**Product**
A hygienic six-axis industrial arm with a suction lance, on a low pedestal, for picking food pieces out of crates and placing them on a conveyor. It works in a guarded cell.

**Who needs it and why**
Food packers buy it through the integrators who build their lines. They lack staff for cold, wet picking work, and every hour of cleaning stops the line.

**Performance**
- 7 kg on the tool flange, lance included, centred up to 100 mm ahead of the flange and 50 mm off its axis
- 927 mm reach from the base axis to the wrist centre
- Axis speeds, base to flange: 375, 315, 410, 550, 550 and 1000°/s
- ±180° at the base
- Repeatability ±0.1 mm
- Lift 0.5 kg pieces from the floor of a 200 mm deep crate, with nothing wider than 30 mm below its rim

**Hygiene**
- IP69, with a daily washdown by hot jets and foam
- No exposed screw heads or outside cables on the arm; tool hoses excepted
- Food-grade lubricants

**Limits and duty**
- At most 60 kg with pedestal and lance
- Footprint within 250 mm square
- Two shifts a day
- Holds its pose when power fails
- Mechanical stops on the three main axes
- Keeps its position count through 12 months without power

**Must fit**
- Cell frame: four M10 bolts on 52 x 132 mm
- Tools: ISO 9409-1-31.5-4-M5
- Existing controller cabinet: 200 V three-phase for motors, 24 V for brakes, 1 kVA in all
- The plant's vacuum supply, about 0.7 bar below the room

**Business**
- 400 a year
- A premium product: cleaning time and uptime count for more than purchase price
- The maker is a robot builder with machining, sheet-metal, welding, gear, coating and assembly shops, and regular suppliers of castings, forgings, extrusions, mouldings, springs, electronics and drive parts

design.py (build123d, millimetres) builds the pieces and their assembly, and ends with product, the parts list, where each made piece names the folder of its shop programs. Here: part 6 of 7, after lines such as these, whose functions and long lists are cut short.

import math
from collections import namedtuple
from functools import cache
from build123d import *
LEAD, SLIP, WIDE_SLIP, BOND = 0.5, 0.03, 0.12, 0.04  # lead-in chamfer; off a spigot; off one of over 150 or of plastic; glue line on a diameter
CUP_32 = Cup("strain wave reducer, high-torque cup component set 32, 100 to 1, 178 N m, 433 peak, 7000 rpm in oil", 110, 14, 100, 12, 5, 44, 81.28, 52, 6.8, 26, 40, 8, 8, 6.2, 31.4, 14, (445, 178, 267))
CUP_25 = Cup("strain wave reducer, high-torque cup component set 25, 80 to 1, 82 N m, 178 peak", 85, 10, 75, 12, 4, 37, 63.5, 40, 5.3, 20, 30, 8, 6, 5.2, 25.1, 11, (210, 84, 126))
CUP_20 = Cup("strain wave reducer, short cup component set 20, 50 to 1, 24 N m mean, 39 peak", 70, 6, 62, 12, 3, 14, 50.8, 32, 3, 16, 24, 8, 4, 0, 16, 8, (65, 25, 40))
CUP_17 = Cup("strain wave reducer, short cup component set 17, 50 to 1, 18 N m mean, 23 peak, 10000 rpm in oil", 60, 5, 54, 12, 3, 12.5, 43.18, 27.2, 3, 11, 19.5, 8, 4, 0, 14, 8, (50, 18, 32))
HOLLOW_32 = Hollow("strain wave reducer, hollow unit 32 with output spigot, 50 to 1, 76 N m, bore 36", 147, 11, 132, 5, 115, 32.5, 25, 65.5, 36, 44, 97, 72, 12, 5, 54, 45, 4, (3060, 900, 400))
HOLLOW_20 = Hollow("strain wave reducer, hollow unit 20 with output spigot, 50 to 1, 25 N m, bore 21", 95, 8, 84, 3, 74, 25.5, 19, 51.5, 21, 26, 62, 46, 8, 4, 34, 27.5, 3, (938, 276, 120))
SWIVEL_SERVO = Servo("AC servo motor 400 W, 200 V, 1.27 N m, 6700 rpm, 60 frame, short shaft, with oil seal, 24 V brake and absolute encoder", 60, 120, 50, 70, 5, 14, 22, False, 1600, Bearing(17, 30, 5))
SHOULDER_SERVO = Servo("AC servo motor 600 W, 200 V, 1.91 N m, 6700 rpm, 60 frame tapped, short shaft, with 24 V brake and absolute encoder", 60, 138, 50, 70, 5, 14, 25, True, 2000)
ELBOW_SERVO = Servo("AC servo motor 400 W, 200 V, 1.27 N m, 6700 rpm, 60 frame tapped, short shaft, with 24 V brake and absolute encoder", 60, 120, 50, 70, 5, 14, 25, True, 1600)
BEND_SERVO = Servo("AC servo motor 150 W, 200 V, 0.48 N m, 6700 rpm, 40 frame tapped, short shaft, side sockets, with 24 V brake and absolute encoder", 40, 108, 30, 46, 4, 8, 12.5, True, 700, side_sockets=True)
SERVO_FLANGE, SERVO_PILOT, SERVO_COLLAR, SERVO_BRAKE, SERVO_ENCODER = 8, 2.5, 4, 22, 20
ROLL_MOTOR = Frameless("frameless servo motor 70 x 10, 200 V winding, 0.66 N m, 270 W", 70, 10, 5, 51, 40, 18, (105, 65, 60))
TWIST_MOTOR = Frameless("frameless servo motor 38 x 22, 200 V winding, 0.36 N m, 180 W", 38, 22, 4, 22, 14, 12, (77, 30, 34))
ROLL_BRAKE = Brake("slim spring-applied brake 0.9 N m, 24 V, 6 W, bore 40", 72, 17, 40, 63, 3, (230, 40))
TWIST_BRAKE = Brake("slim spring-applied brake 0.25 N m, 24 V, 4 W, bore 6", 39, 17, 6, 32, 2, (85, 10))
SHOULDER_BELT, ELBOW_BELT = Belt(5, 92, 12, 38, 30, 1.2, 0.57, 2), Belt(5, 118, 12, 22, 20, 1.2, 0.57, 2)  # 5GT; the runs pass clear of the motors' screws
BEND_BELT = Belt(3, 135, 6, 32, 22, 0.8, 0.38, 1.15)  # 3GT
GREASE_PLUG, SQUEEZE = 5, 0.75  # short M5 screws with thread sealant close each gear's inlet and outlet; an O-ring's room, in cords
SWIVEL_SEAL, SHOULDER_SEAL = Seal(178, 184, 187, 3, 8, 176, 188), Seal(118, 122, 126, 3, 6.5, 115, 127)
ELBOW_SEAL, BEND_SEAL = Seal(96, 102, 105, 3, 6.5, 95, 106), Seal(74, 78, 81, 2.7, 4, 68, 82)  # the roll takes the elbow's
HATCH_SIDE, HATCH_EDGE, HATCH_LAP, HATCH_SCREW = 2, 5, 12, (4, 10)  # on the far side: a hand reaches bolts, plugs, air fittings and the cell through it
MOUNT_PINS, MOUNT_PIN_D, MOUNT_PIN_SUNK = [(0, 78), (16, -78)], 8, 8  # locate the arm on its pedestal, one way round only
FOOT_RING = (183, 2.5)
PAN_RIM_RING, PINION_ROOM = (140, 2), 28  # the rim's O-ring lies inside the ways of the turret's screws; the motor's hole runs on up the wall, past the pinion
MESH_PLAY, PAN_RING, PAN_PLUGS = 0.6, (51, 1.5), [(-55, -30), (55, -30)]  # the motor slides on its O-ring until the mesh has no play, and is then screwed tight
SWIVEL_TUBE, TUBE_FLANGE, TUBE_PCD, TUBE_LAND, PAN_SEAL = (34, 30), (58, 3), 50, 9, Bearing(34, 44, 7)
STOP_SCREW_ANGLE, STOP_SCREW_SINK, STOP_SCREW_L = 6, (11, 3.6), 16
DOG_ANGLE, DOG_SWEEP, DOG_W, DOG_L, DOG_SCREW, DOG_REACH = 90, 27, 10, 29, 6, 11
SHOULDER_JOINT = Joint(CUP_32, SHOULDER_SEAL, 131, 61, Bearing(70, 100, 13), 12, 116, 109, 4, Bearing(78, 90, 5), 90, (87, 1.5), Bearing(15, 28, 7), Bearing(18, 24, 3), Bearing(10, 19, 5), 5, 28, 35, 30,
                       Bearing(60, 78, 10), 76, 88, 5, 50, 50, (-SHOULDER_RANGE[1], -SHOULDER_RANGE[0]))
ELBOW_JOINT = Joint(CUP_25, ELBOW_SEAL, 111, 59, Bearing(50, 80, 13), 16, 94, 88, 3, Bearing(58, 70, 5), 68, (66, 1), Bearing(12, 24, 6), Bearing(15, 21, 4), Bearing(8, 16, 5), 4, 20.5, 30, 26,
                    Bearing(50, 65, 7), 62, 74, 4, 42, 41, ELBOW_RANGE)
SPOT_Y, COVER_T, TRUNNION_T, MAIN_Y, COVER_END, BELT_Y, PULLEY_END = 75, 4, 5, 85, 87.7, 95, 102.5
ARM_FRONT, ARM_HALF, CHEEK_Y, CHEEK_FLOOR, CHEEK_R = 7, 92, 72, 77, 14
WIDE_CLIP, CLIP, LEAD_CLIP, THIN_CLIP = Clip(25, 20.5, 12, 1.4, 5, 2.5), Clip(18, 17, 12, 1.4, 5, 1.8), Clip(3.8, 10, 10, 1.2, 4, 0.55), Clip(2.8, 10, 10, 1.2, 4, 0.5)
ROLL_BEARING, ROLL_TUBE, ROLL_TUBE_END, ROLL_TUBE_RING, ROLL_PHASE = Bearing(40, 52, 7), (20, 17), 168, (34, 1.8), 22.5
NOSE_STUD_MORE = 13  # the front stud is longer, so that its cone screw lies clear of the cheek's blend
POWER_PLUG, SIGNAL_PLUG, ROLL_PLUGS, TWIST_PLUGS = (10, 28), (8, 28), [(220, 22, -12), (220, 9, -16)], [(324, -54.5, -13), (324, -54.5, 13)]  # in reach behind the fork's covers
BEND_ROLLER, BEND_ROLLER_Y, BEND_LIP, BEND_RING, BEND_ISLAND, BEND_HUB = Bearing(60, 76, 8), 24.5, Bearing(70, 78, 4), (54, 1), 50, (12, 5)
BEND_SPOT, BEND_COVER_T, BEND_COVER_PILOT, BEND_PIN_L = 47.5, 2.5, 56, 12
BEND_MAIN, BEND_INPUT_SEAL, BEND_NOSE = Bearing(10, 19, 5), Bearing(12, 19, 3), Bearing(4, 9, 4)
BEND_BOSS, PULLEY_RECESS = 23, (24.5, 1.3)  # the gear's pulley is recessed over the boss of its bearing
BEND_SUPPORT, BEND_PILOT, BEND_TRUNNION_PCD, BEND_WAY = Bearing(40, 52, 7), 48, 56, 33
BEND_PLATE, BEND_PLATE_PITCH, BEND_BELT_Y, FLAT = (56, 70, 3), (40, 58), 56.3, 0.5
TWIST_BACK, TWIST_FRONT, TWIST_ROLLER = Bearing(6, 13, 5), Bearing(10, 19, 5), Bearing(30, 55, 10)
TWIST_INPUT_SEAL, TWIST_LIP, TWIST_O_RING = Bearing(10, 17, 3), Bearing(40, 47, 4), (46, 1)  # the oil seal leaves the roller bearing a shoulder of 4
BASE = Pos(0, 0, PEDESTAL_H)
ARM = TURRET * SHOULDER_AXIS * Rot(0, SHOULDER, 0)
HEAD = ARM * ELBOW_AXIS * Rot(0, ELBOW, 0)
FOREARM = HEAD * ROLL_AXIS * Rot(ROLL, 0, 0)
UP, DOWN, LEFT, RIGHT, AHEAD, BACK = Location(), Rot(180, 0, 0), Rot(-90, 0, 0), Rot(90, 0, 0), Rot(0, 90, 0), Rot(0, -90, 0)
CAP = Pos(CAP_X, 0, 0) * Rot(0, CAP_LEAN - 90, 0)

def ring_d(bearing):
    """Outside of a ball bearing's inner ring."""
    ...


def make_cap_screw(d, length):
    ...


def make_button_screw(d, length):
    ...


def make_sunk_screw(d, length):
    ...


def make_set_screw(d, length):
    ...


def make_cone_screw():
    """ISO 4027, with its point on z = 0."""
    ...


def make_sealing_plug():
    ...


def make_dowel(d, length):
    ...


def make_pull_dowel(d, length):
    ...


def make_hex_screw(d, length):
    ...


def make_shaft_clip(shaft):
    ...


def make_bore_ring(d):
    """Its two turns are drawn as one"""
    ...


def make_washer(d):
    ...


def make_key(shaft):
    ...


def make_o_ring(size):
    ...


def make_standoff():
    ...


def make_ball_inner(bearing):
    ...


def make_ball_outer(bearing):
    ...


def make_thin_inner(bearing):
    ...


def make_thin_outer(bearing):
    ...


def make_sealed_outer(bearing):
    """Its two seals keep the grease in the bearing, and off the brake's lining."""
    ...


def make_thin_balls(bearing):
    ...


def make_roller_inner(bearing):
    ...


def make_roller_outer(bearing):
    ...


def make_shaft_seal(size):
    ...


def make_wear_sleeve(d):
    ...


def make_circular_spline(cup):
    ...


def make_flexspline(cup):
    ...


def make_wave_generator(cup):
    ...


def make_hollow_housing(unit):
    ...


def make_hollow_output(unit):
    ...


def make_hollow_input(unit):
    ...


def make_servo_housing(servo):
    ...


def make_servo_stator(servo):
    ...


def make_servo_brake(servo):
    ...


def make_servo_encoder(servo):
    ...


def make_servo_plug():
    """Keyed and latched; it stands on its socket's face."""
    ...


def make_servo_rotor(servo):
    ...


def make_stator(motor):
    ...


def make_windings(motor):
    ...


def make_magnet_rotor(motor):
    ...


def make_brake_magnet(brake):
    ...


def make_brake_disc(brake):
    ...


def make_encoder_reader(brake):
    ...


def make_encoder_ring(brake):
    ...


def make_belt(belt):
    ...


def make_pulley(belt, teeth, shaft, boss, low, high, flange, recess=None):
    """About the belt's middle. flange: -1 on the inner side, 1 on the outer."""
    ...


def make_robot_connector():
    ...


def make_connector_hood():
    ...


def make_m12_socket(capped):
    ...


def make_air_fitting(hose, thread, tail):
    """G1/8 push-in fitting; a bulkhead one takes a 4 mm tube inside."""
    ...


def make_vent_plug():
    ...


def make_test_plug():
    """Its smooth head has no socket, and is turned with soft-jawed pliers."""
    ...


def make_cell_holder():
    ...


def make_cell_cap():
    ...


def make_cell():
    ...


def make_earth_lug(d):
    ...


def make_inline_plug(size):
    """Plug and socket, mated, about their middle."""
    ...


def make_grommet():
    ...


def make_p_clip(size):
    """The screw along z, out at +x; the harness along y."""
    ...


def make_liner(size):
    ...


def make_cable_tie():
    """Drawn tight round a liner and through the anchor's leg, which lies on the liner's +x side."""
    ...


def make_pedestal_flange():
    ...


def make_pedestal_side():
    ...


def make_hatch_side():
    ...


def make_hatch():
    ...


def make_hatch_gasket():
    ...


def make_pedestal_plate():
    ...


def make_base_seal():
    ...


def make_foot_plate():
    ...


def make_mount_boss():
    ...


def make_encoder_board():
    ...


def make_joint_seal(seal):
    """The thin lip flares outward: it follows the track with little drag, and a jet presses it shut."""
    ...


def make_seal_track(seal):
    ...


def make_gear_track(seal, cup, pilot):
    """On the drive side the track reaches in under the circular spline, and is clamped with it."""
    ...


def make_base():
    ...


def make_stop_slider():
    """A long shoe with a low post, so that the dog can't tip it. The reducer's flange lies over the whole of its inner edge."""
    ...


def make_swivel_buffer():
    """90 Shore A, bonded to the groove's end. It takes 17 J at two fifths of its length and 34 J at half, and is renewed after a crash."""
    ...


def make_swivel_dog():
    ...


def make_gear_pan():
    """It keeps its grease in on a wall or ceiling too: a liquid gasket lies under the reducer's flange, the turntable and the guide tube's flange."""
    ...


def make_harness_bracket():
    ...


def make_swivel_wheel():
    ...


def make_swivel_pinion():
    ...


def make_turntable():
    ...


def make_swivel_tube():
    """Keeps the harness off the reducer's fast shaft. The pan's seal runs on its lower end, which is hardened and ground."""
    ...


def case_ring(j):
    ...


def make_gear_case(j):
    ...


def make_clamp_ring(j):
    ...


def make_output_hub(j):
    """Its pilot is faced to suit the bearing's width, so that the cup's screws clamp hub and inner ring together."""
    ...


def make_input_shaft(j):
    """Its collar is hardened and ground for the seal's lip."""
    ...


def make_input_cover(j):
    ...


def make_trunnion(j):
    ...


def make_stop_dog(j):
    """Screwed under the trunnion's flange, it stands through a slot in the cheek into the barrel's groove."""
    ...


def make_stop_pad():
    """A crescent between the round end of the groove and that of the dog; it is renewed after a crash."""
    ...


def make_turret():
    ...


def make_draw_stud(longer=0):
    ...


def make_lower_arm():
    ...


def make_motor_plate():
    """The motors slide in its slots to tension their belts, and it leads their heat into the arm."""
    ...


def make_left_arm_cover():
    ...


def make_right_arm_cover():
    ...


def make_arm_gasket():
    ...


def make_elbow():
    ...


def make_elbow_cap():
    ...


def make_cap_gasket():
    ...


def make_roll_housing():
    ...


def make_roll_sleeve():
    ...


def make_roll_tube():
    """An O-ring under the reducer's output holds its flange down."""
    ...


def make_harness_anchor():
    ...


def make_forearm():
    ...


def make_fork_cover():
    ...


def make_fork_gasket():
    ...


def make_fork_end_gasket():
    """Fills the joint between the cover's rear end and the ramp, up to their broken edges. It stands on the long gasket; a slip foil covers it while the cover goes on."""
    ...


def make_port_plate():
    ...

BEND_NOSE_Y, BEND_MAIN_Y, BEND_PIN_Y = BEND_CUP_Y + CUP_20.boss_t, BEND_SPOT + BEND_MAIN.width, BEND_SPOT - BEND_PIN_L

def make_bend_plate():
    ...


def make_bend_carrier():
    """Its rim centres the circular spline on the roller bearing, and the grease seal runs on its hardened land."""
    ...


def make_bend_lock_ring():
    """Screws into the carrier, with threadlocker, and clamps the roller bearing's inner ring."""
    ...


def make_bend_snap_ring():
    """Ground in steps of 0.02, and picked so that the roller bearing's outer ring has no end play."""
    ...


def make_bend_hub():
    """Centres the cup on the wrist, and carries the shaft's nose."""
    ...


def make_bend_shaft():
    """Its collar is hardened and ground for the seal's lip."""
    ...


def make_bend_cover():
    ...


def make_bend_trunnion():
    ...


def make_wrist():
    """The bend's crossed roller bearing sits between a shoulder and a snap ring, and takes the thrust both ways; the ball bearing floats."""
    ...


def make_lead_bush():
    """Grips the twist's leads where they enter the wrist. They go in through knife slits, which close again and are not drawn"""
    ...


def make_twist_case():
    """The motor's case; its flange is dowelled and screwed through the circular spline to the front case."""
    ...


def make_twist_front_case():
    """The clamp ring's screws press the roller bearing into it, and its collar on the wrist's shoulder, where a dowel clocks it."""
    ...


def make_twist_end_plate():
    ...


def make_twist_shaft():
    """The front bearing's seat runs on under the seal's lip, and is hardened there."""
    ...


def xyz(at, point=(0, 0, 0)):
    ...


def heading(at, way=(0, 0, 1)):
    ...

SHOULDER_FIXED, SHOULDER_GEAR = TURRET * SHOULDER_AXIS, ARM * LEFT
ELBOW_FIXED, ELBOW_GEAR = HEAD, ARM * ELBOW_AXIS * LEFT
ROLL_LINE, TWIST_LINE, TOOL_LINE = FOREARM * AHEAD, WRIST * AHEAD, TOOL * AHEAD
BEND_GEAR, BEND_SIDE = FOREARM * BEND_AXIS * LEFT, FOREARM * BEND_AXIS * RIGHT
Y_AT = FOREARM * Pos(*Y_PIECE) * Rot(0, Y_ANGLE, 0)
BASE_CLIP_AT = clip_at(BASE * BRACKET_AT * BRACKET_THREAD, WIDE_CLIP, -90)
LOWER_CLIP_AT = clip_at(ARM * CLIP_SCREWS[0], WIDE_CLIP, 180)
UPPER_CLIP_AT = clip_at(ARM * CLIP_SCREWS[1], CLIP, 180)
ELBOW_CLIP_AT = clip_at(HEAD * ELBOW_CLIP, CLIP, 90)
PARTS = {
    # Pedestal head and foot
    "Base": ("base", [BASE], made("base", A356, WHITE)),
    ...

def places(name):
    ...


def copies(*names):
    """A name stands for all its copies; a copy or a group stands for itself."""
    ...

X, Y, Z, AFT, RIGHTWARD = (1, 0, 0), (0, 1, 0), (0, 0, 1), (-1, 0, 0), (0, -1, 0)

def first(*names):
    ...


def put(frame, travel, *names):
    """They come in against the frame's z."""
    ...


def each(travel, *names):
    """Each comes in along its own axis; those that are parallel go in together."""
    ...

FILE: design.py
def through_window(*names):
    """In through the forearm's right window, and then aft."""
    return {"put": copies(*names), "path": [[travel * v for v in heading(FOREARM, way)] for travel, way in ((23, X), (90, RIGHTWARD))]}


def group(name, *steps):
    return {"group": name, "steps": flat_list(steps)}


def flat_list(steps):
    return [one for step in steps for one in (flat_list(step) if isinstance(step, list) else [step])]


def rings(name):
    return [part for part in (f"{name} inner ring", f"{name} outer ring", f"{name} balls") if part in PARTS]


def servo_parts(name):
    return [part for part in (f"{name} motor {kind}" for kind in ("housing", "stator", "brake", "encoder", "seal", "rotor", "plug")) if part in PARTS]


def reducer_parts(name):
    return [f"{name} reducer {part}" for part in ("housing", "output", "input")]


def cartridge_steps(n, gear):
    back, key = gear * DOWN, places(f"{n} shaft key")[0]
    return [group(f"{n} ring", first(f"{n} clamp ring"), put(back, 10, f"{n} grease seal")),
            group(f"{n} output", first(f"{n} hub"), put(back, 15, f"{n} hub dowel")),
            group(f"{n} cover", first(f"{n} input cover"), put(gear, 20, *rings(f"{n} input bearing")), put(gear, 10, f"{n} bearing circlip"), put(back, 20, f"{n} input seal"),
                  each(10, f"{n} grease plug"), put(back, 5, f"{n} spline O-ring-2")),
            group(f"{n} trunnion", first(f"{n} trunnion"), put(gear, 10, f"{n} stop dog"), each(15, f"{n} dog screw")),
            group(f"{n} cartridge", first(f"{n} gear case"), put(back, 20, *rings(f"{n} roller")), put(back, 10, f"{n} case O-ring"), put(back, 10, f"@{n} ring"),
                  each(20, f"{n} ring screw"), put(gear, 65, f"@{n} output")),
            group(f"{n} shaft", first(f"{n} input shaft"), put(key, 10, f"{n} shaft key-1"), put(back, 50, f"{n} wave generator"), put(back, 30, f"{n} generator circlip"), each(15, f"{n} hub set screw"),
                  put(back, 10, *rings(f"{n} nose bearing")), put(gear, 40, f"@{n} cover"), put(key, 10, f"{n} shaft key-2"))]


def barrel_steps(n, gear):
    return [put(gear, 65, f"{n} wear sleeve"), put(gear, 70, f"@{n} cartridge"), put(gear, 45, f"{n} flexspline"), each(75, f"{n} cup screw"), put(gear, 20, f"{n} spline O-ring-1"),
            put(gear, 20, f"{n} circular spline"), put(gear * DOWN, 20, *rings(f"{n} support")), *each(20, f"{n} stop pad"), *each(15, f"{n} seal")]


def cheek_steps(n, gear):
    return [put(gear * DOWN, 50, f"@{n} trunnion"), *each(30, f"{n} trunnion screw"), *each(50, f"{n} spline dowel"), put(gear, 70, f"@{n} shaft"),
            *each(50, f"{n} spline screw"), put(gear, 25, f"{n} gear pulley"), *each(10, f"{n} shaft washer"), *each(15, f"{n} shaft end screw")]


def belt_steps(n, gear):
    return [put(gear, 25, f"{n} belt"), put(gear, 25, f"{n} motor pulley"), *each(10, f"{n} motor washer"), *each(15, f"{n} motor end screw")]


def brake_steps(n):
    return [*(put(places(f"{n} brake")[0], 30, *pair) for pair in ((f"{n} brake", f"{n} brake disc"), (f"{n} encoder", f"{n} encoder ring"))), *each(35, f"{n} brake screw")]


def cover_steps(cover, studs, frame):
    return group(cover, first(cover), put(frame * DOWN, 12, *studs))


def pedestal_sides():
    plain = copies("Pedestal side")
    return plain[:HATCH_SIDE] + copies("Pedestal hatch side") + plain[HATCH_SIDE:]


def lined(name):
    return group(f"lined {name}", first(name), each(20, f"{name} liner"))


def order():
    under, aft, twist_aft = BASE * DOWN, ROLL_LINE * DOWN, TWIST_LINE * DOWN
    return flat_list([
        group("pedestal", first("Pedestal flange"), [put(Rot(0, 0, 90 * k) * RIGHT, 60, copy) for k, copy in enumerate(pedestal_sides())], put(BASE, 20, "Pedestal plate"),
              put(BASE, 12, "Base seal", "Mounting pin")),
        group("foot", first("Foot plate"), put(BASE, 12, "Mounting boss"), put(BASE, 12, "Foot dowel", "Foot O-ring", "Foot gasket", "Board standoff", "Earth lug"), put(BASE, 15, "Encoder board"),
              each(12, "Board screw", "Earth screw"), each(50, "Robot connector", "Base socket", "Base air fitting", "Vent", "Cell holder"), each(40, "Connector screw"), put(under, 10, "Connector hood"),
              each(55, "Cell"), each(12, "Cell cap")),
        [lined(f"{n} clip") for n in ("Base", "Lower", "Upper", "Elbow")], group("base clip", first("Harness bracket"), put(BASE_CLIP_AT, 10, "@lined Base clip"), each(12, "Base clip screw")),
        group("pan", first("Gear pan"), put(BASE, 55, "Pan seal"), put(under, 10, "Pan O-ring"), put(BASE, 10, "Pan rim O-ring"), each(10, "Pan grease plug")),
        group("turntable", first("Turntable"), put(under, 10, "Swivel stop dog"), each(20, "Swivel dog screw")),
        group("swivel motor", first(*servo_parts("Swivel")), each(10, "Swivel motor key"), put(BASE, 25, "Swivel pinion"), each(10, "Swivel motor washer"), each(15, "Swivel motor end screw")),
        group("swivel drive", first("@pan"), put(under, 35, "@swivel motor"), each(135, "Swivel motor screw")),
        cartridge_steps("Shoulder", SHOULDER_GEAR), cartridge_steps("Elbow", ELBOW_GEAR),
        group("turret", first("Turret"), put(under, 10, "Swivel track"), barrel_steps("Shoulder", SHOULDER_GEAR)),
        group("lower arm", first("Lower arm"), put(SHOULDER_GEAR, 10, "Shoulder track", "Elbow track"), put(ARM * RIGHT, 10, "Shoulder gear track", "Elbow gear track")),
        group("arm motors", first("Motor plate"), [put(SHOULDER_GEAR * DOWN, 30, *servo_parts(n)) for n in ("Shoulder", "Elbow")], each(15, "Shoulder motor screw", "Elbow motor screw"),
              each(10, "Shoulder motor key", "Elbow motor key")),
        # roll actuator
        group("roll motor", first("Roll housing"), put(aft, 65, *rings("Roll bearing")), put(aft, 60, "Roll stator", "Roll windings")),
        group("roll rotor", first("Roll sleeve"), put(ROLL_LINE, 60, "Roll magnet rotor")),
        group("roll actuator", first(*reducer_parts("Roll")), put(ROLL_LINE, 10, "@roll rotor"), each(60, "Roll sleeve screw"), put(ROLL_LINE, 90, "@roll motor"), brake_steps("Roll"),
              each(10, "Harness anchor"), each(40, "Anchor screw"), each(20, "Anchor liner"), {"put": copies("Anchor tie"), "in_place": "threaded"}),  # the tie is drawn tight once the harness is in
        # twist actuator and wrist
        group("twist rotor", first("Twist shaft"), put(twist_aft, 55, "Twist magnet rotor"), put(twist_aft, 35, *rings("Twist rear bearing")), put(TWIST_LINE, 20, *rings("Twist front bearing"))),
        group("twist motor", first("Twist case"), put(TWIST_LINE, 10, "Twist input seal"), put(twist_aft, 40, "Twist stator", "Twist windings"), each(8, "Twist grommet", "Twist earth lug"),
              each(10, "Twist earth screw"), put(twist_aft, 60, "@twist rotor"), put(twist_aft, 35, "Twist end plate"), brake_steps("Twist"), put(TWIST_LINE, 10, "Twist wave generator"),
              put(TWIST_LINE, 10, "Twist spline O-ring-1")),
        group("twist front", first("Twist front case"), put(TWIST_LINE, 20, "Twist oil seal"), put(twist_aft, 10, "Twist case dowel", "Twist spline dowel", "Twist diamond pin", "Twist spline O-ring-2")),
        group("twist actuator", first("Tool flange"), each(10, "Twist oil plug"), put(twist_aft, 20, "Twist clamp ring"), put(twist_aft, 15, *rings("Twist roller")), put(twist_aft, 10, "Twist disc"),
              put(twist_aft, 35, "@twist front"), put(twist_aft, 20, "Twist flexspline"), each(40, "Twist cup screw"), put(twist_aft, 15, "Twist circular spline"), put(twist_aft, 15, "@twist motor"),
              each(20, "Twist spline screw")),
        group("bend cover", first("Bend input cover"), put(BEND_SIDE, 12, *rings("Bend input bearing")), put(BEND_SIDE, 10, "Bend input seal"), each(10, "Bend grease plug"),
              put(BEND_SIDE, 5, "Bend spline O-ring-2")),
        group("bend shaft", first("Bend shaft"), put(BEND_SIDE, 20, "Bend wave generator"), put(BEND_SIDE, 10, *rings("Bend nose bearing")), put(BEND_GEAR, 20, "@bend cover"), each(10, "Bend shaft key")),
        group("bend bearing", first("Bend carrier"), put(BEND_SIDE, 15, *rings("Bend roller")), put(BEND_SIDE, 10, "Bend lock ring")),
        group("wrist", first("Wrist"), put(TWIST_LINE, 115, "@twist actuator"), each(25, "Twist ring screw"), put(TWIST_LINE, 15, "Flange seal"), put(BEND_GEAR, 20, "Bend hub"),
              put(BEND_GEAR, 20, "@bend bearing"), put(BEND_GEAR, 12, "Bend snap ring"), put(BEND_GEAR, 10, "Bend grease seal"), put(BEND_GEAR, 15, "Bend flexspline"), each(25, "Bend cup screw"),
              put(BEND_GEAR, 10, "Bend spline O-ring-1"), put(BEND_GEAR, 10, "Bend circular spline"), put(BEND_SIDE, 18, "Lead bush"), put(BEND_SIDE, 12, *rings("Bend support")), each(10, "Bend seal")),
        # forearm and elbow
        group("bend motor", first("Bend plate"), put(BEND_SIDE, 15, *servo_parts("Bend")), each(12, "Bend motor screw"), each(10, "Bend motor key")),
        group("forearm", first("Forearm"), put(BEND_GEAR, 10, "Bend track"), put(BEND_SIDE, 10, "Bend gear track"), put(FOREARM, 10, "Port plate"),
              each(30, "Port socket", "Port air fitting", "Test plug"), put(aft, 100, "@roll actuator"), each(25, "Roll reducer screw"), each(15, "Roll seal"), put(ROLL_LINE, 100, "@wrist"),
              each(25, "Bend trunnion"), each(15, "Bend trunnion screw"), each(20, "Bend spline dowel"), put(BEND_GEAR, 30, "@bend shaft"), each(25, "Bend spline screw"),
              put(BEND_GEAR, 12, "Bend gear pulley"), each(10, "Bend gear set screw"), through_window("Motor lead plug-1", "Encoder lead plug-1"), put(BEND_GEAR, 120, "@bend motor"),
              each(12, "Bend plate screw"), put(BEND_GEAR, 12, "Bend belt"),
              put(BEND_GEAR, 12, "Bend motor pulley"), each(10, "Bend motor set screw")),
        group("elbow", first("Elbow"), put(ROLL_LINE, 10, "Roll track"), put(ROLL_LINE, 20, "Roll tube"), put(ROLL_LINE, 125, "Roll tube ring"), put(ROLL_LINE, 125, "@forearm"), each(125, "Roll output screw"),
              barrel_steps("Elbow", ELBOW_GEAR)),
        cover_steps("Left arm cover-1", copies("Arm stud")[:3], SHOULDER_GEAR), cover_steps("Right arm cover-1", copies("Arm stud")[3:], ARM * RIGHT),
        cover_steps("Fork cover-1", ("Fork stud-1", "Nose stud-1"), BEND_GEAR), cover_steps("Fork cover-2", ("Fork stud-2", "Nose stud-2"), BEND_SIDE),
        cover_steps("Elbow cap-1", copies("Cap stud"), HEAD * CAP),
        group("lance", first("Lance collar"), each(15, "Lance tube"), put(twist_aft, 10, "Collar dowel"), each(20, "Lance fitting"), put(TOOL_LINE, 12, "Cup fitting", "Suction cup")),
        # from the base outward
        first("Base"), each(15, "Swivel seal"), each(30, "Swivel stop buffer", "Swivel stop slider"), put(BASE, 65, *reducer_parts("Swivel")), each(30, "Swivel reducer screw"), put(BASE, 25, "@turntable"),
        each(20, "Turntable screw"), put(BASE, 20, "Turret dowel"), put(BASE, 105, "Swivel tube"), each(10, "Turret earth lug"), each(12, "Swivel tube screw", "Turret earth screw"),
        put(BASE, 35, "@turret"), each(240, "Turret screw"), put(under, 160, "Swivel wheel"), each(160, "Swivel wheel screw"), put(under, 180, "@swivel drive"),
        each(190, "Pan screw"), put(ARM, 150, "@lower arm"), cheek_steps("Shoulder", SHOULDER_GEAR), put(ARM, 160, "@elbow"), cheek_steps("Elbow", ELBOW_GEAR), put(SHOULDER_GEAR, 160, "@arm motors"),
        each(25, "Motor plate screw"), belt_steps("Shoulder", SHOULDER_GEAR), belt_steps("Elbow", ELBOW_GEAR),
        # the harness is threaded, and the covers close over it
        put(under, 140, "@base clip"), each(140, "Bracket screw"),
        put(LOWER_CLIP_AT, 20, "@lined Lower clip"), put(UPPER_CLIP_AT, 20, "@lined Upper clip"), put(ELBOW_CLIP_AT, 20, "@lined Elbow clip"),
        each(20, "Fork clip", "Elbow earth lug", "Forearm earth lug", "Core earth lug"),
        each(15, "Encoder lead clip"), each(15, "Clip screw", "Elbow clip screw", "Fork clip screw", "Nose clip screw", "Elbow earth screw", "Forearm earth screw", "Core earth screw"),
        put(BEND_SIDE, 15, "Motor lead plug-2", "Encoder lead plug-2"),
        put(SHOULDER_GEAR, 20, "Arm gasket-1", "Fork gasket-1"), put(ARM * RIGHT, 20, "Arm gasket-2", "Fork gasket-2"), put(HEAD * CAP, 10, "Cap gasket"), each(10, "Fork end gasket"),
        put(SHOULDER_GEAR, 30, "@Left arm cover-1"), put(ARM * RIGHT, 30, "@Right arm cover-1"), put(BEND_GEAR, 30, "@Fork cover-1"), put(BEND_SIDE, 30, "@Fork cover-2"), put(HEAD * CAP, 30, "@Elbow cap-1"),
        each(80, "Arm cone screw", "Fork cone screw", "Cap cone screw"), each(15, "Arm plug", "Fork plug", "Cap plug"), put(under, 50, "@foot"), each(25, "Foot screw"), put(under, 120, "@pedestal"),
        each(160, "Mounting screw"), each(10, "Hatch gasket"), each(10, "Pedestal hatch"), each(15, "Hatch screw"),
        put(TOOL_LINE, 10, "Flange O-ring"), put(TOOL_LINE, 12, "@lance"), each(10, "Collar seal washer"), each(30, "Collar screw"), put(Y_AT, 20, "Y piece")])


def joins():
    pressed = [("Foot dowel", "Foot plate"), ("Mounting pin", "Pedestal plate"), ("Turret dowel", "Turntable"),
               ("Collar dowel", "Lance collar"), ("Twist end plate", "Twist case"),
               ("Pan seal", "Gear pan"),  # the rubber cases of shaft seals are sold 0.3 over their named size
               ("Arm plug", "Lower arm"), ("Fork plug", "Forearm"), ("Cap plug", "Elbow"), ("Twist grommet", "Twist case"),
               *((part, "Wrist") for part in ("Bend support outer ring", "Bend roller outer ring", "Bend grease seal", "Bend hub")), ("Bend roller inner ring", "Bend carrier"),
               ("Bend input seal", "Bend input cover"), ("Twist input seal", "Twist case"), ("Twist roller inner ring", "Tool flange"),
               *((part, "Twist front case") for part in ("Twist oil seal", "Twist case dowel", "Twist spline dowel", "Twist diamond pin")),
               *((f"Bend {which} bearing inner ring", "Bend shaft") for which in ("nose", "input")), *((f"Twist {which} bearing inner ring", "Twist shaft") for which in ("front", "rear"))]
    glued = [("Swivel track", "Turret"), ("Roll track", "Elbow"), ("Port plate", "Forearm"),  # epoxy, which also seals them and keeps steel and aluminium apart
             *((f"{n} {track}", link) for n, link in (("Shoulder", "Lower arm"), ("Elbow", "Lower arm"), ("Bend", "Forearm")) for track in ("track", "gear track")),
             ("Swivel seal", "Base"), ("Roll seal", "Forearm"), ("Bend seal", "Wrist"), ("Flange seal", "Wrist"), ("Lead bush", "Wrist"),  # rubber adhesive
             ("Arm gasket", "Lower arm"), ("Fork gasket", "Forearm"), ("Fork end gasket", "Forearm"), ("Cap gasket", "Elbow"), ("Swivel stop buffer", "Base"),
             *((part, "Roll sleeve") for part in ("Roll magnet rotor", "Roll bearing inner ring", "Roll brake disc", "Roll encoder ring")),  # retaining compound, from here on
             *((part, "Twist shaft") for part in ("Twist magnet rotor", "Twist brake disc", "Twist encoder ring", "Twist wave generator")), ("Roll stator", "Roll housing"), ("Twist stator", "Twist case"),
             ("Twist front bearing outer ring", "Twist case"), ("Twist rear bearing outer ring", "Twist end plate"),
             ("Bend input bearing outer ring", "Bend input cover"), ("Bend wave generator", "Bend shaft")]
    for n, barrel_name in (("Shoulder", "Turret"), ("Elbow", "Elbow")):
        pressed += [(f"{n} support outer ring", barrel_name), (f"{n} grease seal", f"{n} clamp ring"), (f"{n} hub dowel", f"{n} hub"), (f"{n} wear sleeve", barrel_name),
                    (f"{n} input bearing outer ring", f"{n} input cover"), (f"{n} input seal", f"{n} input cover"),
                    *((f"{n} {which} bearing inner ring", f"{n} input shaft") for which in ("nose", "input"))]
        glued += [(f"{n} seal", barrel_name), (f"{n} stop pad", barrel_name)]
    welded = [*((side, other) for k, side in enumerate(pedestal_sides()) for other in ("Pedestal flange", "Pedestal plate", pedestal_sides()[k - 1])),  # TIG, ground smooth
              ("Mounting boss", "Foot plate"), ("Lance tube", "Lance collar")]
    snapped = [("Bend snap ring", "Wrist"), *((f"{n} {ring} circlip", f"{n} input {seat}") for n in ("Shoulder", "Elbow") for ring, seat in (("generator", "shaft"), ("bearing", "cover")))]
    clamped = [(f"{n} clip", f"{n} clip liner") for n in ("Base", "Lower", "Upper", "Elbow")]
    tied = [("Anchor tie", "Anchor liner"), ("Anchor tie", "Harness anchor")]
    kinds = ((pressed, "press"), (glued, "glue"), (welded, "weld"), (snapped, "snap"), (clamped, "clamp"), (tied, "tie"))
    return [[a, b, how] for pairs, how in kinds for one, other in pairs for a in copies(one) for b in copies(other)]


def hinge(name, fixed, moves, frame, limits=None, pose=0):
    return {"name": name, "type": "hinge", "on": fixed, "moves": moves, "at": xyz(frame), "axis": heading(frame), **({"range": [v - pose for v in limits]} if limits else {})}


def spins(name, fixed, frame):
    return hinge(name, fixed, name, frame)


def reducer(follows, drive, ratio, fast, slow):
    return {"follows": follows, "drive": drive, "ratio": ratio, "between": copies(fast, slow), "unit": True}


def belted(n):
    return {"follows": f"{n.lower()} rotor", "drive": f"{n.lower()} input", "between": copies(f"{n} motor pulley", f"{n} gear pulley"), "belt": f"{n} belt-1"}


def drive(joint, stator, rotor, rated, peak, speed):
    return {"joint": joint, "by": copies(stator, rotor), "rated": rated, "peak": peak, "speed": speed, "brake": True}


if __name__ == "__main__":
    assembly = Compound(children=[
        *[at * make_base() for at in places("Base")],  # Base
        *[at * make_pedestal_flange() for at in places("Pedestal flange")],  # Pedestal flange
        *[at * make_pedestal_side() for at in places("Pedestal side")],  # Pedestal side
        *[at * make_hatch_side() for at in places("Pedestal hatch side")],  # Pedestal hatch side
        *[at * make_hatch_gasket() for at in places("Hatch gasket")],  # Hatch gasket
        *[at * make_hatch() for at in places("Pedestal hatch")],  # Pedestal hatch
        *[at * make_hex_screw(*HATCH_SCREW) for at in places("Hatch screw")],  # Hatch screw
        *[at * make_pedestal_plate() for at in places("Pedestal plate")],  # Pedestal plate
        *[at * make_base_seal() for at in places("Base seal")],  # Base seal
        *[at * make_dowel(MOUNT_PIN_D, 14) for at in places("Mounting pin")],  # Mounting pin
        *[at * make_cap_screw(10, 35) for at in places("Mounting screw")],  # Mounting screw
        *[at * make_foot_plate() for at in places("Foot plate")],  # Foot plate
        *[at * make_mount_boss() for at in places("Mounting boss")],  # Mounting boss
        *[at * make_base_seal() for at in places("Foot gasket")],  # Foot gasket
        *[at * make_o_ring(FOOT_RING) for at in places("Foot O-ring")],  # Foot O-ring
        *[at * make_cap_screw(6, 16) for at in places("Foot screw")],  # Foot screw
        *[at * make_dowel(6, 16) for at in places("Foot dowel")],  # Foot dowel
        *[at * make_robot_connector() for at in places("Robot connector")],  # Robot connector
        *[at * make_connector_hood() for at in places("Connector hood")],  # Connector hood
        *[at * make_cap_screw(4, 10) for at in places("Connector screw")],  # Connector screw
        *[at * make_m12_socket(False) for at in places("Base socket")],  # Base socket
        *[at * make_air_fitting(6, 12, 10) for at in places("Base air fitting")],  # Base air fitting
        *[at * make_vent_plug() for at in places("Vent")],  # Vent
        *[at * make_cell_holder() for at in places("Cell holder")],  # Cell holder
        *[at * make_cell() for at in places("Cell")],  # Cell
        *[at * make_cell_cap() for at in places("Cell cap")],  # Cell cap
        *[at * make_earth_lug(4) for at in places("Earth lug")],  # Earth lug
        *[at * make_cap_screw(4, 6) for at in places("Earth screw")],  # Earth screw
        *[at * make_standoff() for at in places("Board standoff")],  # Board standoff
        *[at * make_encoder_board() for at in places("Encoder board")],  # Encoder board
        *[at * make_cap_screw(3, 6) for at in places("Board screw")],  # Board screw
        *[at * make_joint_seal(SWIVEL_SEAL) for at in places("Swivel seal")],  # Swivel seal
        *[at * make_hollow_housing(HOLLOW_32) for at in places("Swivel reducer housing")],  # Swivel reducer housing
        *[at * make_hollow_output(HOLLOW_32) for at in places("Swivel reducer output")],  # Swivel reducer output
        *[at * make_hollow_input(HOLLOW_32) for at in places("Swivel reducer input")],  # Swivel reducer input
        *[at * make_cap_screw(5, 20) for at in places("Swivel reducer screw")],  # Swivel reducer screw
        *[at * make_swivel_wheel() for at in places("Swivel wheel")],  # Swivel wheel
        *[at * make_cap_screw(4, 12) for at in places("Swivel wheel screw")],  # Swivel wheel screw
        *[at * make_gear_pan() for at in places("Gear pan")],  # Gear pan
        *[at * make_shaft_seal(PAN_SEAL) for at in places("Pan seal")],  # Pan seal
        *[at * make_o_ring(PAN_RING) for at in places("Pan O-ring")],  # Pan O-ring
        *[at * make_o_ring(PAN_RIM_RING) for at in places("Pan rim O-ring")],  # Pan rim O-ring
        *[at * make_button_screw(GREASE_PLUG, 5) for at in places("Pan grease plug")],  # Pan grease plug
        *[at * make_cap_screw(5, 50) for at in places("Pan screw")],  # Pan screw
        *[at * make_harness_bracket() for at in places("Harness bracket")],  # Harness bracket
        *[at * make_cap_screw(5, 12) for at in places("Bracket screw")],  # Bracket screw
        *[at * make_p_clip(WIDE_CLIP) for at in places("Base clip")],  # Base clip
        *[at * make_liner(WIDE_CLIP) for at in places("Base clip liner")],  # Base clip liner
        *[at * make_button_screw(5, 8) for at in places("Base clip screw")],  # Base clip screw
        *[at * make_servo_housing(SWIVEL_SERVO) for at in places("Swivel motor housing")],  # Swivel motor housing
        *[at * make_servo_stator(SWIVEL_SERVO) for at in places("Swivel motor stator")],  # Swivel motor stator
        *[at * make_servo_brake(SWIVEL_SERVO) for at in places("Swivel motor brake")],  # Swivel motor brake
        *[at * make_servo_encoder(SWIVEL_SERVO) for at in places("Swivel motor encoder")],  # Swivel motor encoder
        *[at * make_shaft_seal(SWIVEL_SERVO.oil_seal) for at in places("Swivel motor seal")],  # Swivel motor seal
        *[at * make_servo_rotor(SWIVEL_SERVO) for at in places("Swivel motor rotor")],  # Swivel motor rotor
        *[at * make_cap_screw(5, 16) for at in places("Swivel motor screw")],  # Swivel motor screw

        *[at * make_key(14) for at in places("Swivel motor key")],  # Swivel motor key
        *[at * make_swivel_pinion() for at in places("Swivel pinion")],  # Swivel pinion
        *[at * make_washer(5) for at in places("Swivel motor washer")],  # Swivel motor washer
        *[at * make_button_screw(5, 10) for at in places("Swivel motor end screw")],  # Swivel motor end screw
        *[at * make_turret() for at in places("Turret")],  # Turret
        *[at * make_turntable() for at in places("Turntable")],  # Turntable
        *[at * make_cap_screw(5, 16) for at in places("Turntable screw")],  # Turntable screw
        *[at * make_cap_screw(6, 25) for at in places("Turret screw")],  # Turret screw
        *[at * make_dowel(6, 16) for at in places("Turret dowel")],  # Turret dowel
        *[at * make_swivel_dog() for at in places("Swivel stop dog")],  # Swivel stop dog
        *[at * make_button_screw(DOG_SCREW, STOP_SCREW_L) for at in places("Swivel dog screw")],  # Swivel dog screw
        *[at * make_stop_slider() for at in places("Swivel stop slider")],  # Swivel stop slider
        *[at * make_swivel_buffer() for at in places("Swivel stop buffer")],  # Swivel stop buffer
        *[at * make_swivel_tube() for at in places("Swivel tube")],  # Swivel tube
        *[at * make_button_screw(3, 8) for at in places("Swivel tube screw")],  # Swivel tube screw
        *[at * make_earth_lug(4) for at in places("Turret earth lug")],  # Turret earth lug
        *[at * make_cap_screw(4, 6) for at in places("Turret earth screw")],  # Turret earth screw
        *[at * make_seal_track(SWIVEL_SEAL) for at in places("Swivel track")],  # Swivel track
        *[at * make_lower_arm() for at in places("Lower arm")],  # Lower arm
        *[at * make_joint_seal(SHOULDER_SEAL) for at in places("Shoulder seal")],  # Shoulder seal
        *[at * make_seal_track(SHOULDER_SEAL) for at in places("Shoulder track")],  # Shoulder track
        *[at * make_gear_track(SHOULDER_SEAL, CUP_32, SHOULDER_JOINT.cover_pilot) for at in places("Shoulder gear track")],  # Shoulder gear track
        *[at * make_gear_case(SHOULDER_JOINT) for at in places("Shoulder gear case")],  # Shoulder gear case
        *[at * make_roller_inner(SHOULDER_JOINT.roller) for at in places("Shoulder roller inner ring")],  # Shoulder roller inner ring
        *[at * make_roller_outer(SHOULDER_JOINT.roller) for at in places("Shoulder roller outer ring")],  # Shoulder roller outer ring
        *[at * make_clamp_ring(SHOULDER_JOINT) for at in places("Shoulder clamp ring")],  # Shoulder clamp ring
        *[at * make_o_ring(case_ring(SHOULDER_JOINT)) for at in places("Shoulder case O-ring")],  # Shoulder case O-ring
        *[at * make_shaft_seal(SHOULDER_JOINT.lip) for at in places("Shoulder grease seal")],  # Shoulder grease seal
        *[at * make_wear_sleeve(SHOULDER_JOINT.lip.bore) for at in places("Shoulder wear sleeve")],  # Shoulder wear sleeve
        *[at * make_cap_screw(4, 12) for at in places("Shoulder ring screw")],  # Shoulder ring screw
        *[at * make_output_hub(SHOULDER_JOINT) for at in places("Shoulder hub")],  # Shoulder hub
        *[at * make_dowel(5, 12) for at in places("Shoulder hub dowel")],  # Shoulder hub dowel
        *[at * make_circular_spline(CUP_32) for at in places("Shoulder circular spline")],  # Shoulder circular spline
        *[at * make_o_ring(SHOULDER_JOINT.o_ring) for at in places("Shoulder spline O-ring")],  # Shoulder spline O-ring
        *[at * make_pull_dowel(CUP_32.screw, SHOULDER_JOINT.pin_l) for at in places("Shoulder spline dowel")],  # Shoulder spline dowel
        *[at * make_flexspline(CUP_32) for at in places("Shoulder flexspline")],  # Shoulder flexspline
        *[at * make_wave_generator(CUP_32) for at in places("Shoulder wave generator")],  # Shoulder wave generator
        *[at * make_set_screw(4, 5) for at in places("Shoulder hub set screw")],  # Shoulder hub set screw
        *[at * make_shaft_clip(CUP_32.shaft) for at in places("Shoulder generator circlip")],  # Shoulder generator circlip
        *[at * make_cap_screw(8, 40) for at in places("Shoulder cup screw")],  # Shoulder cup screw
        *[at * make_input_shaft(SHOULDER_JOINT) for at in places("Shoulder input shaft")],  # Shoulder input shaft
        *[at * make_key(14) for at in places("Shoulder shaft key")],  # Shoulder shaft key
        *[at * make_ball_inner(SHOULDER_JOINT.nose) for at in places("Shoulder nose bearing inner ring")],  # Shoulder nose bearing inner ring
        *[at * make_ball_outer(SHOULDER_JOINT.nose) for at in places("Shoulder nose bearing outer ring")],  # Shoulder nose bearing outer ring
        *[at * make_ball_inner(SHOULDER_JOINT.main) for at in places("Shoulder input bearing inner ring")],  # Shoulder input bearing inner ring
        *[at * make_ball_outer(SHOULDER_JOINT.main) for at in places("Shoulder input bearing outer ring")],  # Shoulder input bearing outer ring
        *[at * make_input_cover(SHOULDER_JOINT) for at in places("Shoulder input cover")],  # Shoulder input cover
        *[at * make_bore_ring(SHOULDER_JOINT.main.od) for at in places("Shoulder bearing circlip")],  # Shoulder bearing circlip
        *[at * make_shaft_seal(SHOULDER_JOINT.input_seal) for at in places("Shoulder input seal")],  # Shoulder input seal
        *[at * make_button_screw(GREASE_PLUG, 5) for at in places("Shoulder grease plug")],  # Shoulder grease plug
        *[at * make_cap_screw(5, 35) for at in places("Shoulder spline screw")],  # Shoulder spline screw
        *[at * make_pulley(SHOULDER_BELT, SHOULDER_BELT.gear_teeth, 14, ring_d(SHOULDER_JOINT.main) + 0.4, MAIN_Y - BELT_Y, PULLEY_END - BELT_Y, -1) for at in places("Shoulder gear pulley")],  # Shoulder gear pulley
        *[at * make_washer(5) for at in places("Shoulder shaft washer")],  # Shoulder shaft washer
        *[at * make_button_screw(5, 10) for at in places("Shoulder shaft end screw")],  # Shoulder shaft end screw
        *[at * make_thin_inner(SHOULDER_JOINT.support) for at in places("Shoulder support inner ring")],  # Shoulder support inner ring
        *[at * make_thin_outer(SHOULDER_JOINT.support) for at in places("Shoulder support outer ring")],  # Shoulder support outer ring
        *[at * make_thin_balls(SHOULDER_JOINT.support) for at in places("Shoulder support balls")],  # Shoulder support balls
        *[at * make_trunnion(SHOULDER_JOINT) for at in places("Shoulder trunnion")],  # Shoulder trunnion
        *[at * make_cap_screw(5, 12) for at in places("Shoulder trunnion screw")],  # Shoulder trunnion screw
        *[at * make_stop_dog(SHOULDER_JOINT) for at in places("Shoulder stop dog")],  # Shoulder stop dog
        *[at * make_button_screw(6, 16) for at in places("Shoulder dog screw")],  # Shoulder dog screw
        *[at * make_stop_pad() for at in places("Shoulder stop pad")],  # Shoulder stop pad
        *[at * make_servo_housing(SHOULDER_SERVO) for at in places("Shoulder motor housing")],  # Shoulder motor housing
        *[at * make_servo_stator(SHOULDER_SERVO) for at in places("Shoulder motor stator")],  # Shoulder motor stator
        *[at * make_servo_brake(SHOULDER_SERVO) for at in places("Shoulder motor brake")],  # Shoulder motor brake
        *[at * make_servo_encoder(SHOULDER_SERVO) for at in places("Shoulder motor encoder")],  # Shoulder motor encoder
        *[at * make_servo_rotor(SHOULDER_SERVO) for at in places("Shoulder motor rotor")],  # Shoulder motor rotor
        *[at * make_button_screw(5, 12) for at in places("Shoulder motor screw")],  # Shoulder motor screw
        *[at * make_key(14) for at in places("Shoulder motor key")],  # Shoulder motor key
        *[at * make_pulley(SHOULDER_BELT, SHOULDER_BELT.motor_teeth, 14, 22, CHEEK_FLOOR + SERVO_COLLAR - BELT_Y, PULLEY_END - BELT_Y, 1) for at in places("Shoulder motor pulley")],  # Shoulder motor pulley
        *[at * make_washer(5) for at in places("Shoulder motor washer")],  # Shoulder motor washer
        *[at * make_button_screw(5, 10) for at in places("Shoulder motor end screw")],  # Shoulder motor end screw
        *[at * make_belt(SHOULDER_BELT) for at in places("Shoulder belt")],  # Shoulder belt
        *[at * make_elbow() for at in places("Elbow")],  # Elbow
        *[at * make_joint_seal(ELBOW_SEAL) for at in places("Elbow seal")],  # Elbow seal
        *[at * make_seal_track(ELBOW_SEAL) for at in places("Elbow track")],  # Elbow track
        *[at * make_gear_track(ELBOW_SEAL, CUP_25, ELBOW_JOINT.cover_pilot) for at in places("Elbow gear track")],  # Elbow gear track
        *[at * make_gear_case(ELBOW_JOINT) for at in places("Elbow gear case")],  # Elbow gear case
        *[at * make_roller_inner(ELBOW_JOINT.roller) for at in places("Elbow roller inner ring")],  # Elbow roller inner ring
        *[at * make_roller_outer(ELBOW_JOINT.roller) for at in places("Elbow roller outer ring")],  # Elbow roller outer ring
        *[at * make_clamp_ring(ELBOW_JOINT) for at in places("Elbow clamp ring")],  # Elbow clamp ring
        *[at * make_o_ring(case_ring(ELBOW_JOINT)) for at in places("Elbow case O-ring")],  # Elbow case O-ring
        *[at * make_shaft_seal(ELBOW_JOINT.lip) for at in places("Elbow grease seal")],  # Elbow grease seal
        *[at * make_wear_sleeve(ELBOW_JOINT.lip.bore) for at in places("Elbow wear sleeve")],  # Elbow wear sleeve
        *[at * make_cap_screw(3, 12) for at in places("Elbow ring screw")],  # Elbow ring screw
        *[at * make_output_hub(ELBOW_JOINT) for at in places("Elbow hub")],  # Elbow hub
        *[at * make_dowel(4, 12) for at in places("Elbow hub dowel")],  # Elbow hub dowel
        *[at * make_circular_spline(CUP_25) for at in places("Elbow circular spline")],  # Elbow circular spline
        *[at * make_o_ring(ELBOW_JOINT.o_ring) for at in places("Elbow spline O-ring")],  # Elbow spline O-ring
        *[at * make_pull_dowel(CUP_25.screw, ELBOW_JOINT.pin_l) for at in places("Elbow spline dowel")],  # Elbow spline dowel
        *[at * make_flexspline(CUP_25) for at in places("Elbow flexspline")],  # Elbow flexspline
        *[at * make_wave_generator(CUP_25) for at in places("Elbow wave generator")],  # Elbow wave generator
        *[at * make_set_screw(4, 5) for at in places("Elbow hub set screw")],  # Elbow hub set screw
        *[at * make_shaft_clip(CUP_25.shaft) for at in places("Elbow generator circlip")],  # Elbow generator circlip
        *[at * make_cap_screw(6, 40) for at in places("Elbow cup screw")],  # Elbow cup screw
        *[at * make_input_shaft(ELBOW_JOINT) for at in places("Elbow input shaft")],  # Elbow input shaft
        *[at * make_key(11) for at in places("Elbow shaft key")],  # Elbow shaft key
        *[at * make_ball_inner(ELBOW_JOINT.nose) for at in places("Elbow nose bearing inner ring")],  # Elbow nose bearing inner ring
        *[at * make_ball_outer(ELBOW_JOINT.nose) for at in places("Elbow nose bearing outer ring")],  # Elbow nose bearing outer ring
        *[at * make_ball_inner(ELBOW_JOINT.main) for at in places("Elbow input bearing inner ring")],  # Elbow input bearing inner ring
        *[at * make_ball_outer(ELBOW_JOINT.main) for at in places("Elbow input bearing outer ring")],  # Elbow input bearing outer ring
        *[at * make_input_cover(ELBOW_JOINT) for at in places("Elbow input cover")],  # Elbow input cover
        *[at * make_bore_ring(ELBOW_JOINT.main.od) for at in places("Elbow bearing circlip")],  # Elbow bearing circlip
        *[at * make_shaft_seal(ELBOW_JOINT.input_seal) for at in places("Elbow input seal")],  # Elbow input seal
        *[at * make_button_screw(GREASE_PLUG, 5) for at in places("Elbow grease plug")],  # Elbow grease plug
        *[at * make_cap_screw(4, 30) for at in places("Elbow spline screw")],  # Elbow spline screw
        *[at * make_pulley(ELBOW_BELT, ELBOW_BELT.gear_teeth, 11, ring_d(ELBOW_JOINT.main) + 0.4, MAIN_Y - BELT_Y, PULLEY_END - BELT_Y, -1) for at in places("Elbow gear pulley")],  # Elbow gear pulley
        *[at * make_washer(4) for at in places("Elbow shaft washer")],  # Elbow shaft washer
        *[at * make_button_screw(4, 10) for at in places("Elbow shaft end screw")],  # Elbow shaft end screw
        *[at * make_thin_inner(ELBOW_JOINT.support) for at in places("Elbow support inner ring")],  # Elbow support inner ring
        *[at * make_thin_outer(ELBOW_JOINT.support) for at in places("Elbow support outer ring")],  # Elbow support outer ring
        *[at * make_thin_balls(ELBOW_JOINT.support) for at in places("Elbow support balls")],  # Elbow support balls
        *[at * make_trunnion(ELBOW_JOINT) for at in places("Elbow trunnion")],  # Elbow trunnion
        *[at * make_cap_screw(4, 12) for at in places("Elbow trunnion screw")],  # Elbow trunnion screw
        *[at * make_stop_dog(ELBOW_JOINT) for at in places("Elbow stop dog")],  # Elbow stop dog
        *[at * make_button_screw(6, 16) for at in places("Elbow dog screw")],  # Elbow dog screw
        *[at * make_stop_pad() for at in places("Elbow stop pad")],  # Elbow stop pad
        *[at * make_servo_housing(ELBOW_SERVO) for at in places("Elbow motor housing")],  # Elbow motor housing
        *[at * make_servo_stator(ELBOW_SERVO) for at in places("Elbow motor stator")],  # Elbow motor stator
        *[at * make_servo_brake(ELBOW_SERVO) for at in places("Elbow motor brake")],  # Elbow motor brake
        *[at * make_servo_encoder(ELBOW_SERVO) for at in places("Elbow motor encoder")],  # Elbow motor encoder
        *[at * make_servo_rotor(ELBOW_SERVO) for at in places("Elbow motor rotor")],  # Elbow motor rotor
        *[at * make_button_screw(5, 12) for at in places("Elbow motor screw")],  # Elbow motor screw
        *[at * make_key(14) for at in places("Elbow motor key")],  # Elbow motor key
        *[at * make_pulley(ELBOW_BELT, ELBOW_BELT.motor_teeth, 14, 22, CHEEK_FLOOR + SERVO_COLLAR - BELT_Y, PULLEY_END - BELT_Y, 1) for at in places("Elbow motor pulley")],  # Elbow motor pulley
        *[at * make_washer(5) for at in places("Elbow motor washer")],  # Elbow motor washer
        *[at * make_button_screw(5, 10) for at in places("Elbow motor end screw")],  # Elbow motor end screw
        *[at * make_belt(ELBOW_BELT) for at in places("Elbow belt")],  # Elbow belt
        *[at * make_motor_plate() for at in places("Motor plate")],  # Motor plate
        *[at * make_button_screw(5, 16) for at in places("Motor plate screw")],  # Motor plate screw
        *[at * make_p_clip(WIDE_CLIP) for at in places("Lower clip")],  # Lower clip
        *[at * make_liner(WIDE_CLIP) for at in places("Lower clip liner")],  # Lower clip liner
        *[at * make_p_clip(CLIP) for at in places("Upper clip")],  # Upper clip
        *[at * make_liner(CLIP) for at in places("Upper clip liner")],  # Upper clip liner
        *[at * make_button_screw(5, 8) for at in places("Clip screw")],  # Clip screw
        *[at * make_left_arm_cover() for at in places("Left arm cover")],  # Left arm cover
        *[at * make_right_arm_cover() for at in places("Right arm cover")],  # Right arm cover
        *[at * make_arm_gasket() for at in places("Arm gasket")],  # Arm gasket
        *[at * make_draw_stud() for at in places("Arm stud")],  # Arm stud
        *[at * make_cone_screw() for at in places("Arm cone screw")],  # Arm cone screw
        *[at * make_sealing_plug() for at in places("Arm plug")],  # Arm plug
        *[at * make_elbow_cap() for at in places("Elbow cap")],  # Elbow cap
        *[at * make_cap_gasket() for at in places("Cap gasket")],  # Cap gasket
        *[at * make_draw_stud() for at in places("Cap stud")],  # Cap stud
        *[at * make_cone_screw() for at in places("Cap cone screw")],  # Cap cone screw
        *[at * make_sealing_plug() for at in places("Cap plug")],  # Cap plug
        *[at * make_earth_lug(4) for at in places("Elbow earth lug")],  # Elbow earth lug
        *[at * make_cap_screw(4, 6) for at in places("Elbow earth screw")],  # Elbow earth screw
        *[at * make_p_clip(CLIP) for at in places("Elbow clip")],  # Elbow clip
        *[at * make_liner(CLIP) for at in places("Elbow clip liner")],  # Elbow clip liner
        *[at * make_button_screw(5, 8) for at in places("Elbow clip screw")],  # Elbow clip screw
        *[at * make_forearm() for at in places("Forearm")],  # Forearm
        *[at * make_joint_seal(ELBOW_SEAL) for at in places("Roll seal")],  # Roll seal
        *[at * make_seal_track(ELBOW_SEAL) for at in places("Roll track")],  # Roll track
        *[at * make_hollow_housing(HOLLOW_20) for at in places("Roll reducer housing")],  # Roll reducer housing
        *[at * make_hollow_output(HOLLOW_20) for at in places("Roll reducer output")],  # Roll reducer output
        *[at * make_hollow_input(HOLLOW_20) for at in places("Roll reducer input")],  # Roll reducer input
        *[at * make_cap_screw(3, 20) for at in places("Roll reducer screw")],  # Roll reducer screw
        *[at * make_cap_screw(4, 14) for at in places("Roll output screw")],  # Roll output screw
        *[at * make_roll_tube() for at in places("Roll tube")],  # Roll tube
        *[at * make_o_ring(ROLL_TUBE_RING) for at in places("Roll tube ring")],  # Roll tube ring
        *[at * make_roll_housing() for at in places("Roll housing")],  # Roll housing
        *[at * make_roll_sleeve() for at in places("Roll sleeve")],  # Roll sleeve
        *[at * make_cap_screw(3, 8) for at in places("Roll sleeve screw")],  # Roll sleeve screw
        *[at * make_stator(ROLL_MOTOR) for at in places("Roll stator")],  # Roll stator
        *[at * make_windings(ROLL_MOTOR) for at in places("Roll windings")],  # Roll windings
        *[at * make_magnet_rotor(ROLL_MOTOR) for at in places("Roll magnet rotor")],  # Roll magnet rotor
        *[at * make_thin_inner(ROLL_BEARING) for at in places("Roll bearing inner ring")],  # Roll bearing inner ring
        *[at * make_sealed_outer(ROLL_BEARING) for at in places("Roll bearing outer ring")],  # Roll bearing outer ring
        *[at * make_thin_balls(ROLL_BEARING) for at in places("Roll bearing balls")],  # Roll bearing balls
        *[at * make_brake_magnet(ROLL_BRAKE) for at in places("Roll brake")],  # Roll brake
        *[at * make_brake_disc(ROLL_BRAKE) for at in places("Roll brake disc")],  # Roll brake disc
        *[at * make_encoder_reader(ROLL_BRAKE) for at in places("Roll encoder")],  # Roll encoder
        *[at * make_encoder_ring(ROLL_BRAKE) for at in places("Roll encoder ring")],  # Roll encoder ring
        *[at * make_cap_screw(3, 30) for at in places("Roll brake screw")],  # Roll brake screw
        *[at * make_harness_anchor() for at in places("Harness anchor")],  # Harness anchor
        *[at * make_cap_screw(3, 35) for at in places("Anchor screw")],  # Anchor screw
        *[at * make_liner(CLIP) for at in places("Anchor liner")],  # Anchor liner
        *[at * make_cable_tie() for at in places("Anchor tie")],  # Anchor tie
        *[at * make_port_plate() for at in places("Port plate")],  # Port plate
        *[at * make_m12_socket(True) for at in places("Port socket")],  # Port socket
        *[at * make_air_fitting(6, 12, 10) for at in places("Port air fitting")],  # Port air fitting
        *[at * make_test_plug() for at in places("Test plug")],  # Test plug
        *[at * make_fork_cover() for at in places("Fork cover")],  # Fork cover
        *[at * make_fork_gasket() for at in places("Fork gasket")],  # Fork gasket
        *[at * make_fork_end_gasket() for at in places("Fork end gasket")],  # Fork end gasket
        *[at * make_draw_stud() for at in places("Fork stud")],  # Fork stud
        *[at * make_draw_stud(NOSE_STUD_MORE) for at in places("Nose stud")],  # Nose stud
        *[at * make_cone_screw() for at in places("Fork cone screw")],  # Fork cone screw
        *[at * make_sealing_plug() for at in places("Fork plug")],  # Fork plug
        *[at * make_p_clip(LEAD_CLIP) for at in places("Fork clip")],  # Fork clip
        *[at * make_p_clip(THIN_CLIP) for at in places("Encoder lead clip")],  # Encoder lead clip
        *[at * make_button_screw(4, 8) for at in places("Fork clip screw")],  # Fork clip screw
        *[at * make_button_screw(4, 10) for at in places("Nose clip screw")],  # Nose clip screw
        *[at * make_earth_lug(4) for at in places("Forearm earth lug")],  # Forearm earth lug
        *[at * make_cap_screw(4, 6) for at in places("Forearm earth screw")],  # Forearm earth screw
        *[at * make_earth_lug(4) for at in places("Core earth lug")],  # Core earth lug
        *[at * make_button_screw(4, 6) for at in places("Core earth screw")],  # Core earth screw
        *[at * make_inline_plug(POWER_PLUG) for at in places("Motor lead plug")],  # Motor lead plug
        *[at * make_inline_plug(SIGNAL_PLUG) for at in places("Encoder lead plug")],  # Encoder lead plug
        *[at * make_wrist() for at in places("Wrist")],  # Wrist
        *[at * make_joint_seal(BEND_SEAL) for at in places("Bend seal")],  # Bend seal
        *[at * make_seal_track(BEND_SEAL) for at in places("Bend track")],  # Bend track
        *[at * make_gear_track(BEND_SEAL, CUP_20, BEND_COVER_PILOT) for at in places("Bend gear track")],  # Bend gear track
        *[at * make_bend_carrier() for at in places("Bend carrier")],  # Bend carrier
        *[at * make_roller_inner(BEND_ROLLER) for at in places("Bend roller inner ring")],  # Bend roller inner ring
        *[at * make_roller_outer(BEND_ROLLER) for at in places("Bend roller outer ring")],  # Bend roller outer ring
        *[at * make_bend_lock_ring() for at in places("Bend lock ring")],  # Bend lock ring
        *[at * make_bend_snap_ring() for at in places("Bend snap ring")],  # Bend snap ring
        *[at * make_shaft_seal(BEND_LIP) for at in places("Bend grease seal")],  # Bend grease seal
        *[at * make_bend_hub() for at in places("Bend hub")],  # Bend hub
        *[at * make_circular_spline(CUP_20) for at in places("Bend circular spline")],  # Bend circular spline
        *[at * make_o_ring(BEND_RING) for at in places("Bend spline O-ring")],  # Bend spline O-ring
        *[at * make_pull_dowel(CUP_20.screw, BEND_PIN_L) for at in places("Bend spline dowel")],  # Bend spline dowel
        *[at * make_flexspline(CUP_20) for at in places("Bend flexspline")],  # Bend flexspline
        *[at * make_wave_generator(CUP_20) for at in places("Bend wave generator")],  # Bend wave generator
        *[at * make_cap_screw(4, 10) for at in places("Bend cup screw")],  # Bend cup screw
        *[at * make_bend_shaft() for at in places("Bend shaft")],  # Bend shaft
        *[at * make_key(8) for at in places("Bend shaft key")],  # Bend shaft key
        *[at * make_ball_inner(BEND_NOSE) for at in places("Bend nose bearing inner ring")],  # Bend nose bearing inner ring
        *[at * make_ball_outer(BEND_NOSE) for at in places("Bend nose bearing outer ring")],  # Bend nose bearing outer ring
        *[at * make_ball_inner(BEND_MAIN) for at in places("Bend input bearing inner ring")],  # Bend input bearing inner ring
        *[at * make_ball_outer(BEND_MAIN) for at in places("Bend input bearing outer ring")],  # Bend input bearing outer ring
        *[at * make_bend_cover() for at in places("Bend input cover")],  # Bend input cover
        *[at * make_shaft_seal(BEND_INPUT_SEAL._replace(od=BEND_MAIN.od + BOND)) for at in places("Bend input seal")],  # Bend input seal
        *[at * make_button_screw(GREASE_PLUG, 5) for at in places("Bend grease plug")],  # Bend grease plug
        *[at * make_sunk_screw(3, 16) for at in places("Bend spline screw")],  # Bend spline screw
        *[at * make_pulley(BEND_BELT, BEND_BELT.gear_teeth, 8, ring_d(BEND_MAIN), BEND_MAIN_Y - BEND_BELT_Y, 3.2, -1, PULLEY_RECESS) for at in places("Bend gear pulley")],  # Bend gear pulley
        *[at * make_set_screw(3, 3) for at in places("Bend gear set screw")],  # Bend gear set screw
        *[at * make_thin_inner(BEND_SUPPORT) for at in places("Bend support inner ring")],  # Bend support inner ring
        *[at * make_thin_outer(BEND_SUPPORT) for at in places("Bend support outer ring")],  # Bend support outer ring
        *[at * make_thin_balls(BEND_SUPPORT) for at in places("Bend support balls")],  # Bend support balls
        *[at * make_lead_bush() for at in places("Lead bush")],  # Lead bush
        *[at * make_bend_trunnion() for at in places("Bend trunnion")],  # Bend trunnion
        *[at * make_button_screw(3, 8) for at in places("Bend trunnion screw")],  # Bend trunnion screw
        *[at * make_bend_plate() for at in places("Bend plate")],  # Bend plate
        *[at * make_button_screw(4, 8) for at in places("Bend plate screw")],  # Bend plate screw
        *[at * make_servo_housing(BEND_SERVO) for at in places("Bend motor housing")],  # Bend motor housing
        *[at * make_servo_stator(BEND_SERVO) for at in places("Bend motor stator")],  # Bend motor stator
        *[at * make_servo_brake(BEND_SERVO) for at in places("Bend motor brake")],  # Bend motor brake
        *[at * make_servo_encoder(BEND_SERVO) for at in places("Bend motor encoder")],  # Bend motor encoder
        *[at * make_servo_plug() for at in places("Bend motor plug")],  # Bend motor plug
        *[at * make_servo_rotor(BEND_SERVO) for at in places("Bend motor rotor")],  # Bend motor rotor
        *[at * make_button_screw(4, 8) for at in places("Bend motor screw")],  # Bend motor screw
        *[at * make_key(8) for at in places("Bend motor key")],  # Bend motor key
        *[at * make_pulley(BEND_BELT, BEND_BELT.motor_teeth, 8, 12, BEND_SPOT + SERVO_COLLAR - BEND_BELT_Y, 3.8, 1) for at in places("Bend motor pulley")],  # Bend motor pulley
        *[at * make_set_screw(3, 3) for at in places("Bend motor set screw")],  # Bend motor set screw
        *[at * make_belt(BEND_BELT) for at in places("Bend belt")],  # Bend belt
        *[at * make_twist_case() for at in places("Twist case")],  # Twist case
        *[at * make_shaft_seal(TWIST_INPUT_SEAL) for at in places("Twist input seal")],  # Twist input seal
        *[at * make_grommet() for at in places("Twist grommet")],  # Twist grommet
        *[at * make_earth_lug(3) for at in places("Twist earth lug")],  # Twist earth lug
        *[at * make_button_screw(3, 6) for at in places("Twist earth screw")],  # Twist earth screw
        *[at * make_twist_front_case() for at in places("Twist front case")],  # Twist front case
        *[at * make_shaft_seal(TWIST_LIP) for at in places("Twist oil seal")],  # Twist oil seal
        *[at * make_dowel(3, 8) for at in places("Twist case dowel")],  # Twist case dowel
        *[at * make_twist_end_plate() for at in places("Twist end plate")],  # Twist end plate
        *[at * make_twist_shaft() for at in places("Twist shaft")],  # Twist shaft
        *[at * make_stator(TWIST_MOTOR) for at in places("Twist stator")],  # Twist stator
        *[at * make_windings(TWIST_MOTOR) for at in places("Twist windings")],  # Twist windings
        *[at * make_magnet_rotor(TWIST_MOTOR) for at in places("Twist magnet rotor")],  # Twist magnet rotor
        *[at * make_ball_inner(TWIST_FRONT) for at in places("Twist front bearing inner ring")],  # Twist front bearing inner ring
        *[at * make_ball_outer(TWIST_FRONT) for at in places("Twist front bearing outer ring")],  # Twist front bearing outer ring
        *[at * make_ball_inner(TWIST_BACK) for at in places("Twist rear bearing inner ring")],  # Twist rear bearing inner ring
        *[at * make_ball_outer(TWIST_BACK) for at in places("Twist rear bearing outer ring")],  # Twist rear bearing outer ring
        *[at * make_brake_magnet(TWIST_BRAKE) for at in places("Twist brake")],  # Twist brake
        *[at * make_brake_disc(TWIST_BRAKE) for at in places("Twist brake disc")],  # Twist brake disc
        *[at * make_encoder_reader(TWIST_BRAKE) for at in places("Twist encoder")],  # Twist encoder
        *[at * make_encoder_ring(TWIST_BRAKE) for at in places("Twist encoder ring")],  # Twist encoder ring
        *[at * make_cap_screw(2, 30) for at in places("Twist brake screw")],  # Twist brake screw
        *[at * make_circular_spline(CUP_17) for at in places("Twist circular spline")],  # Twist circular spline
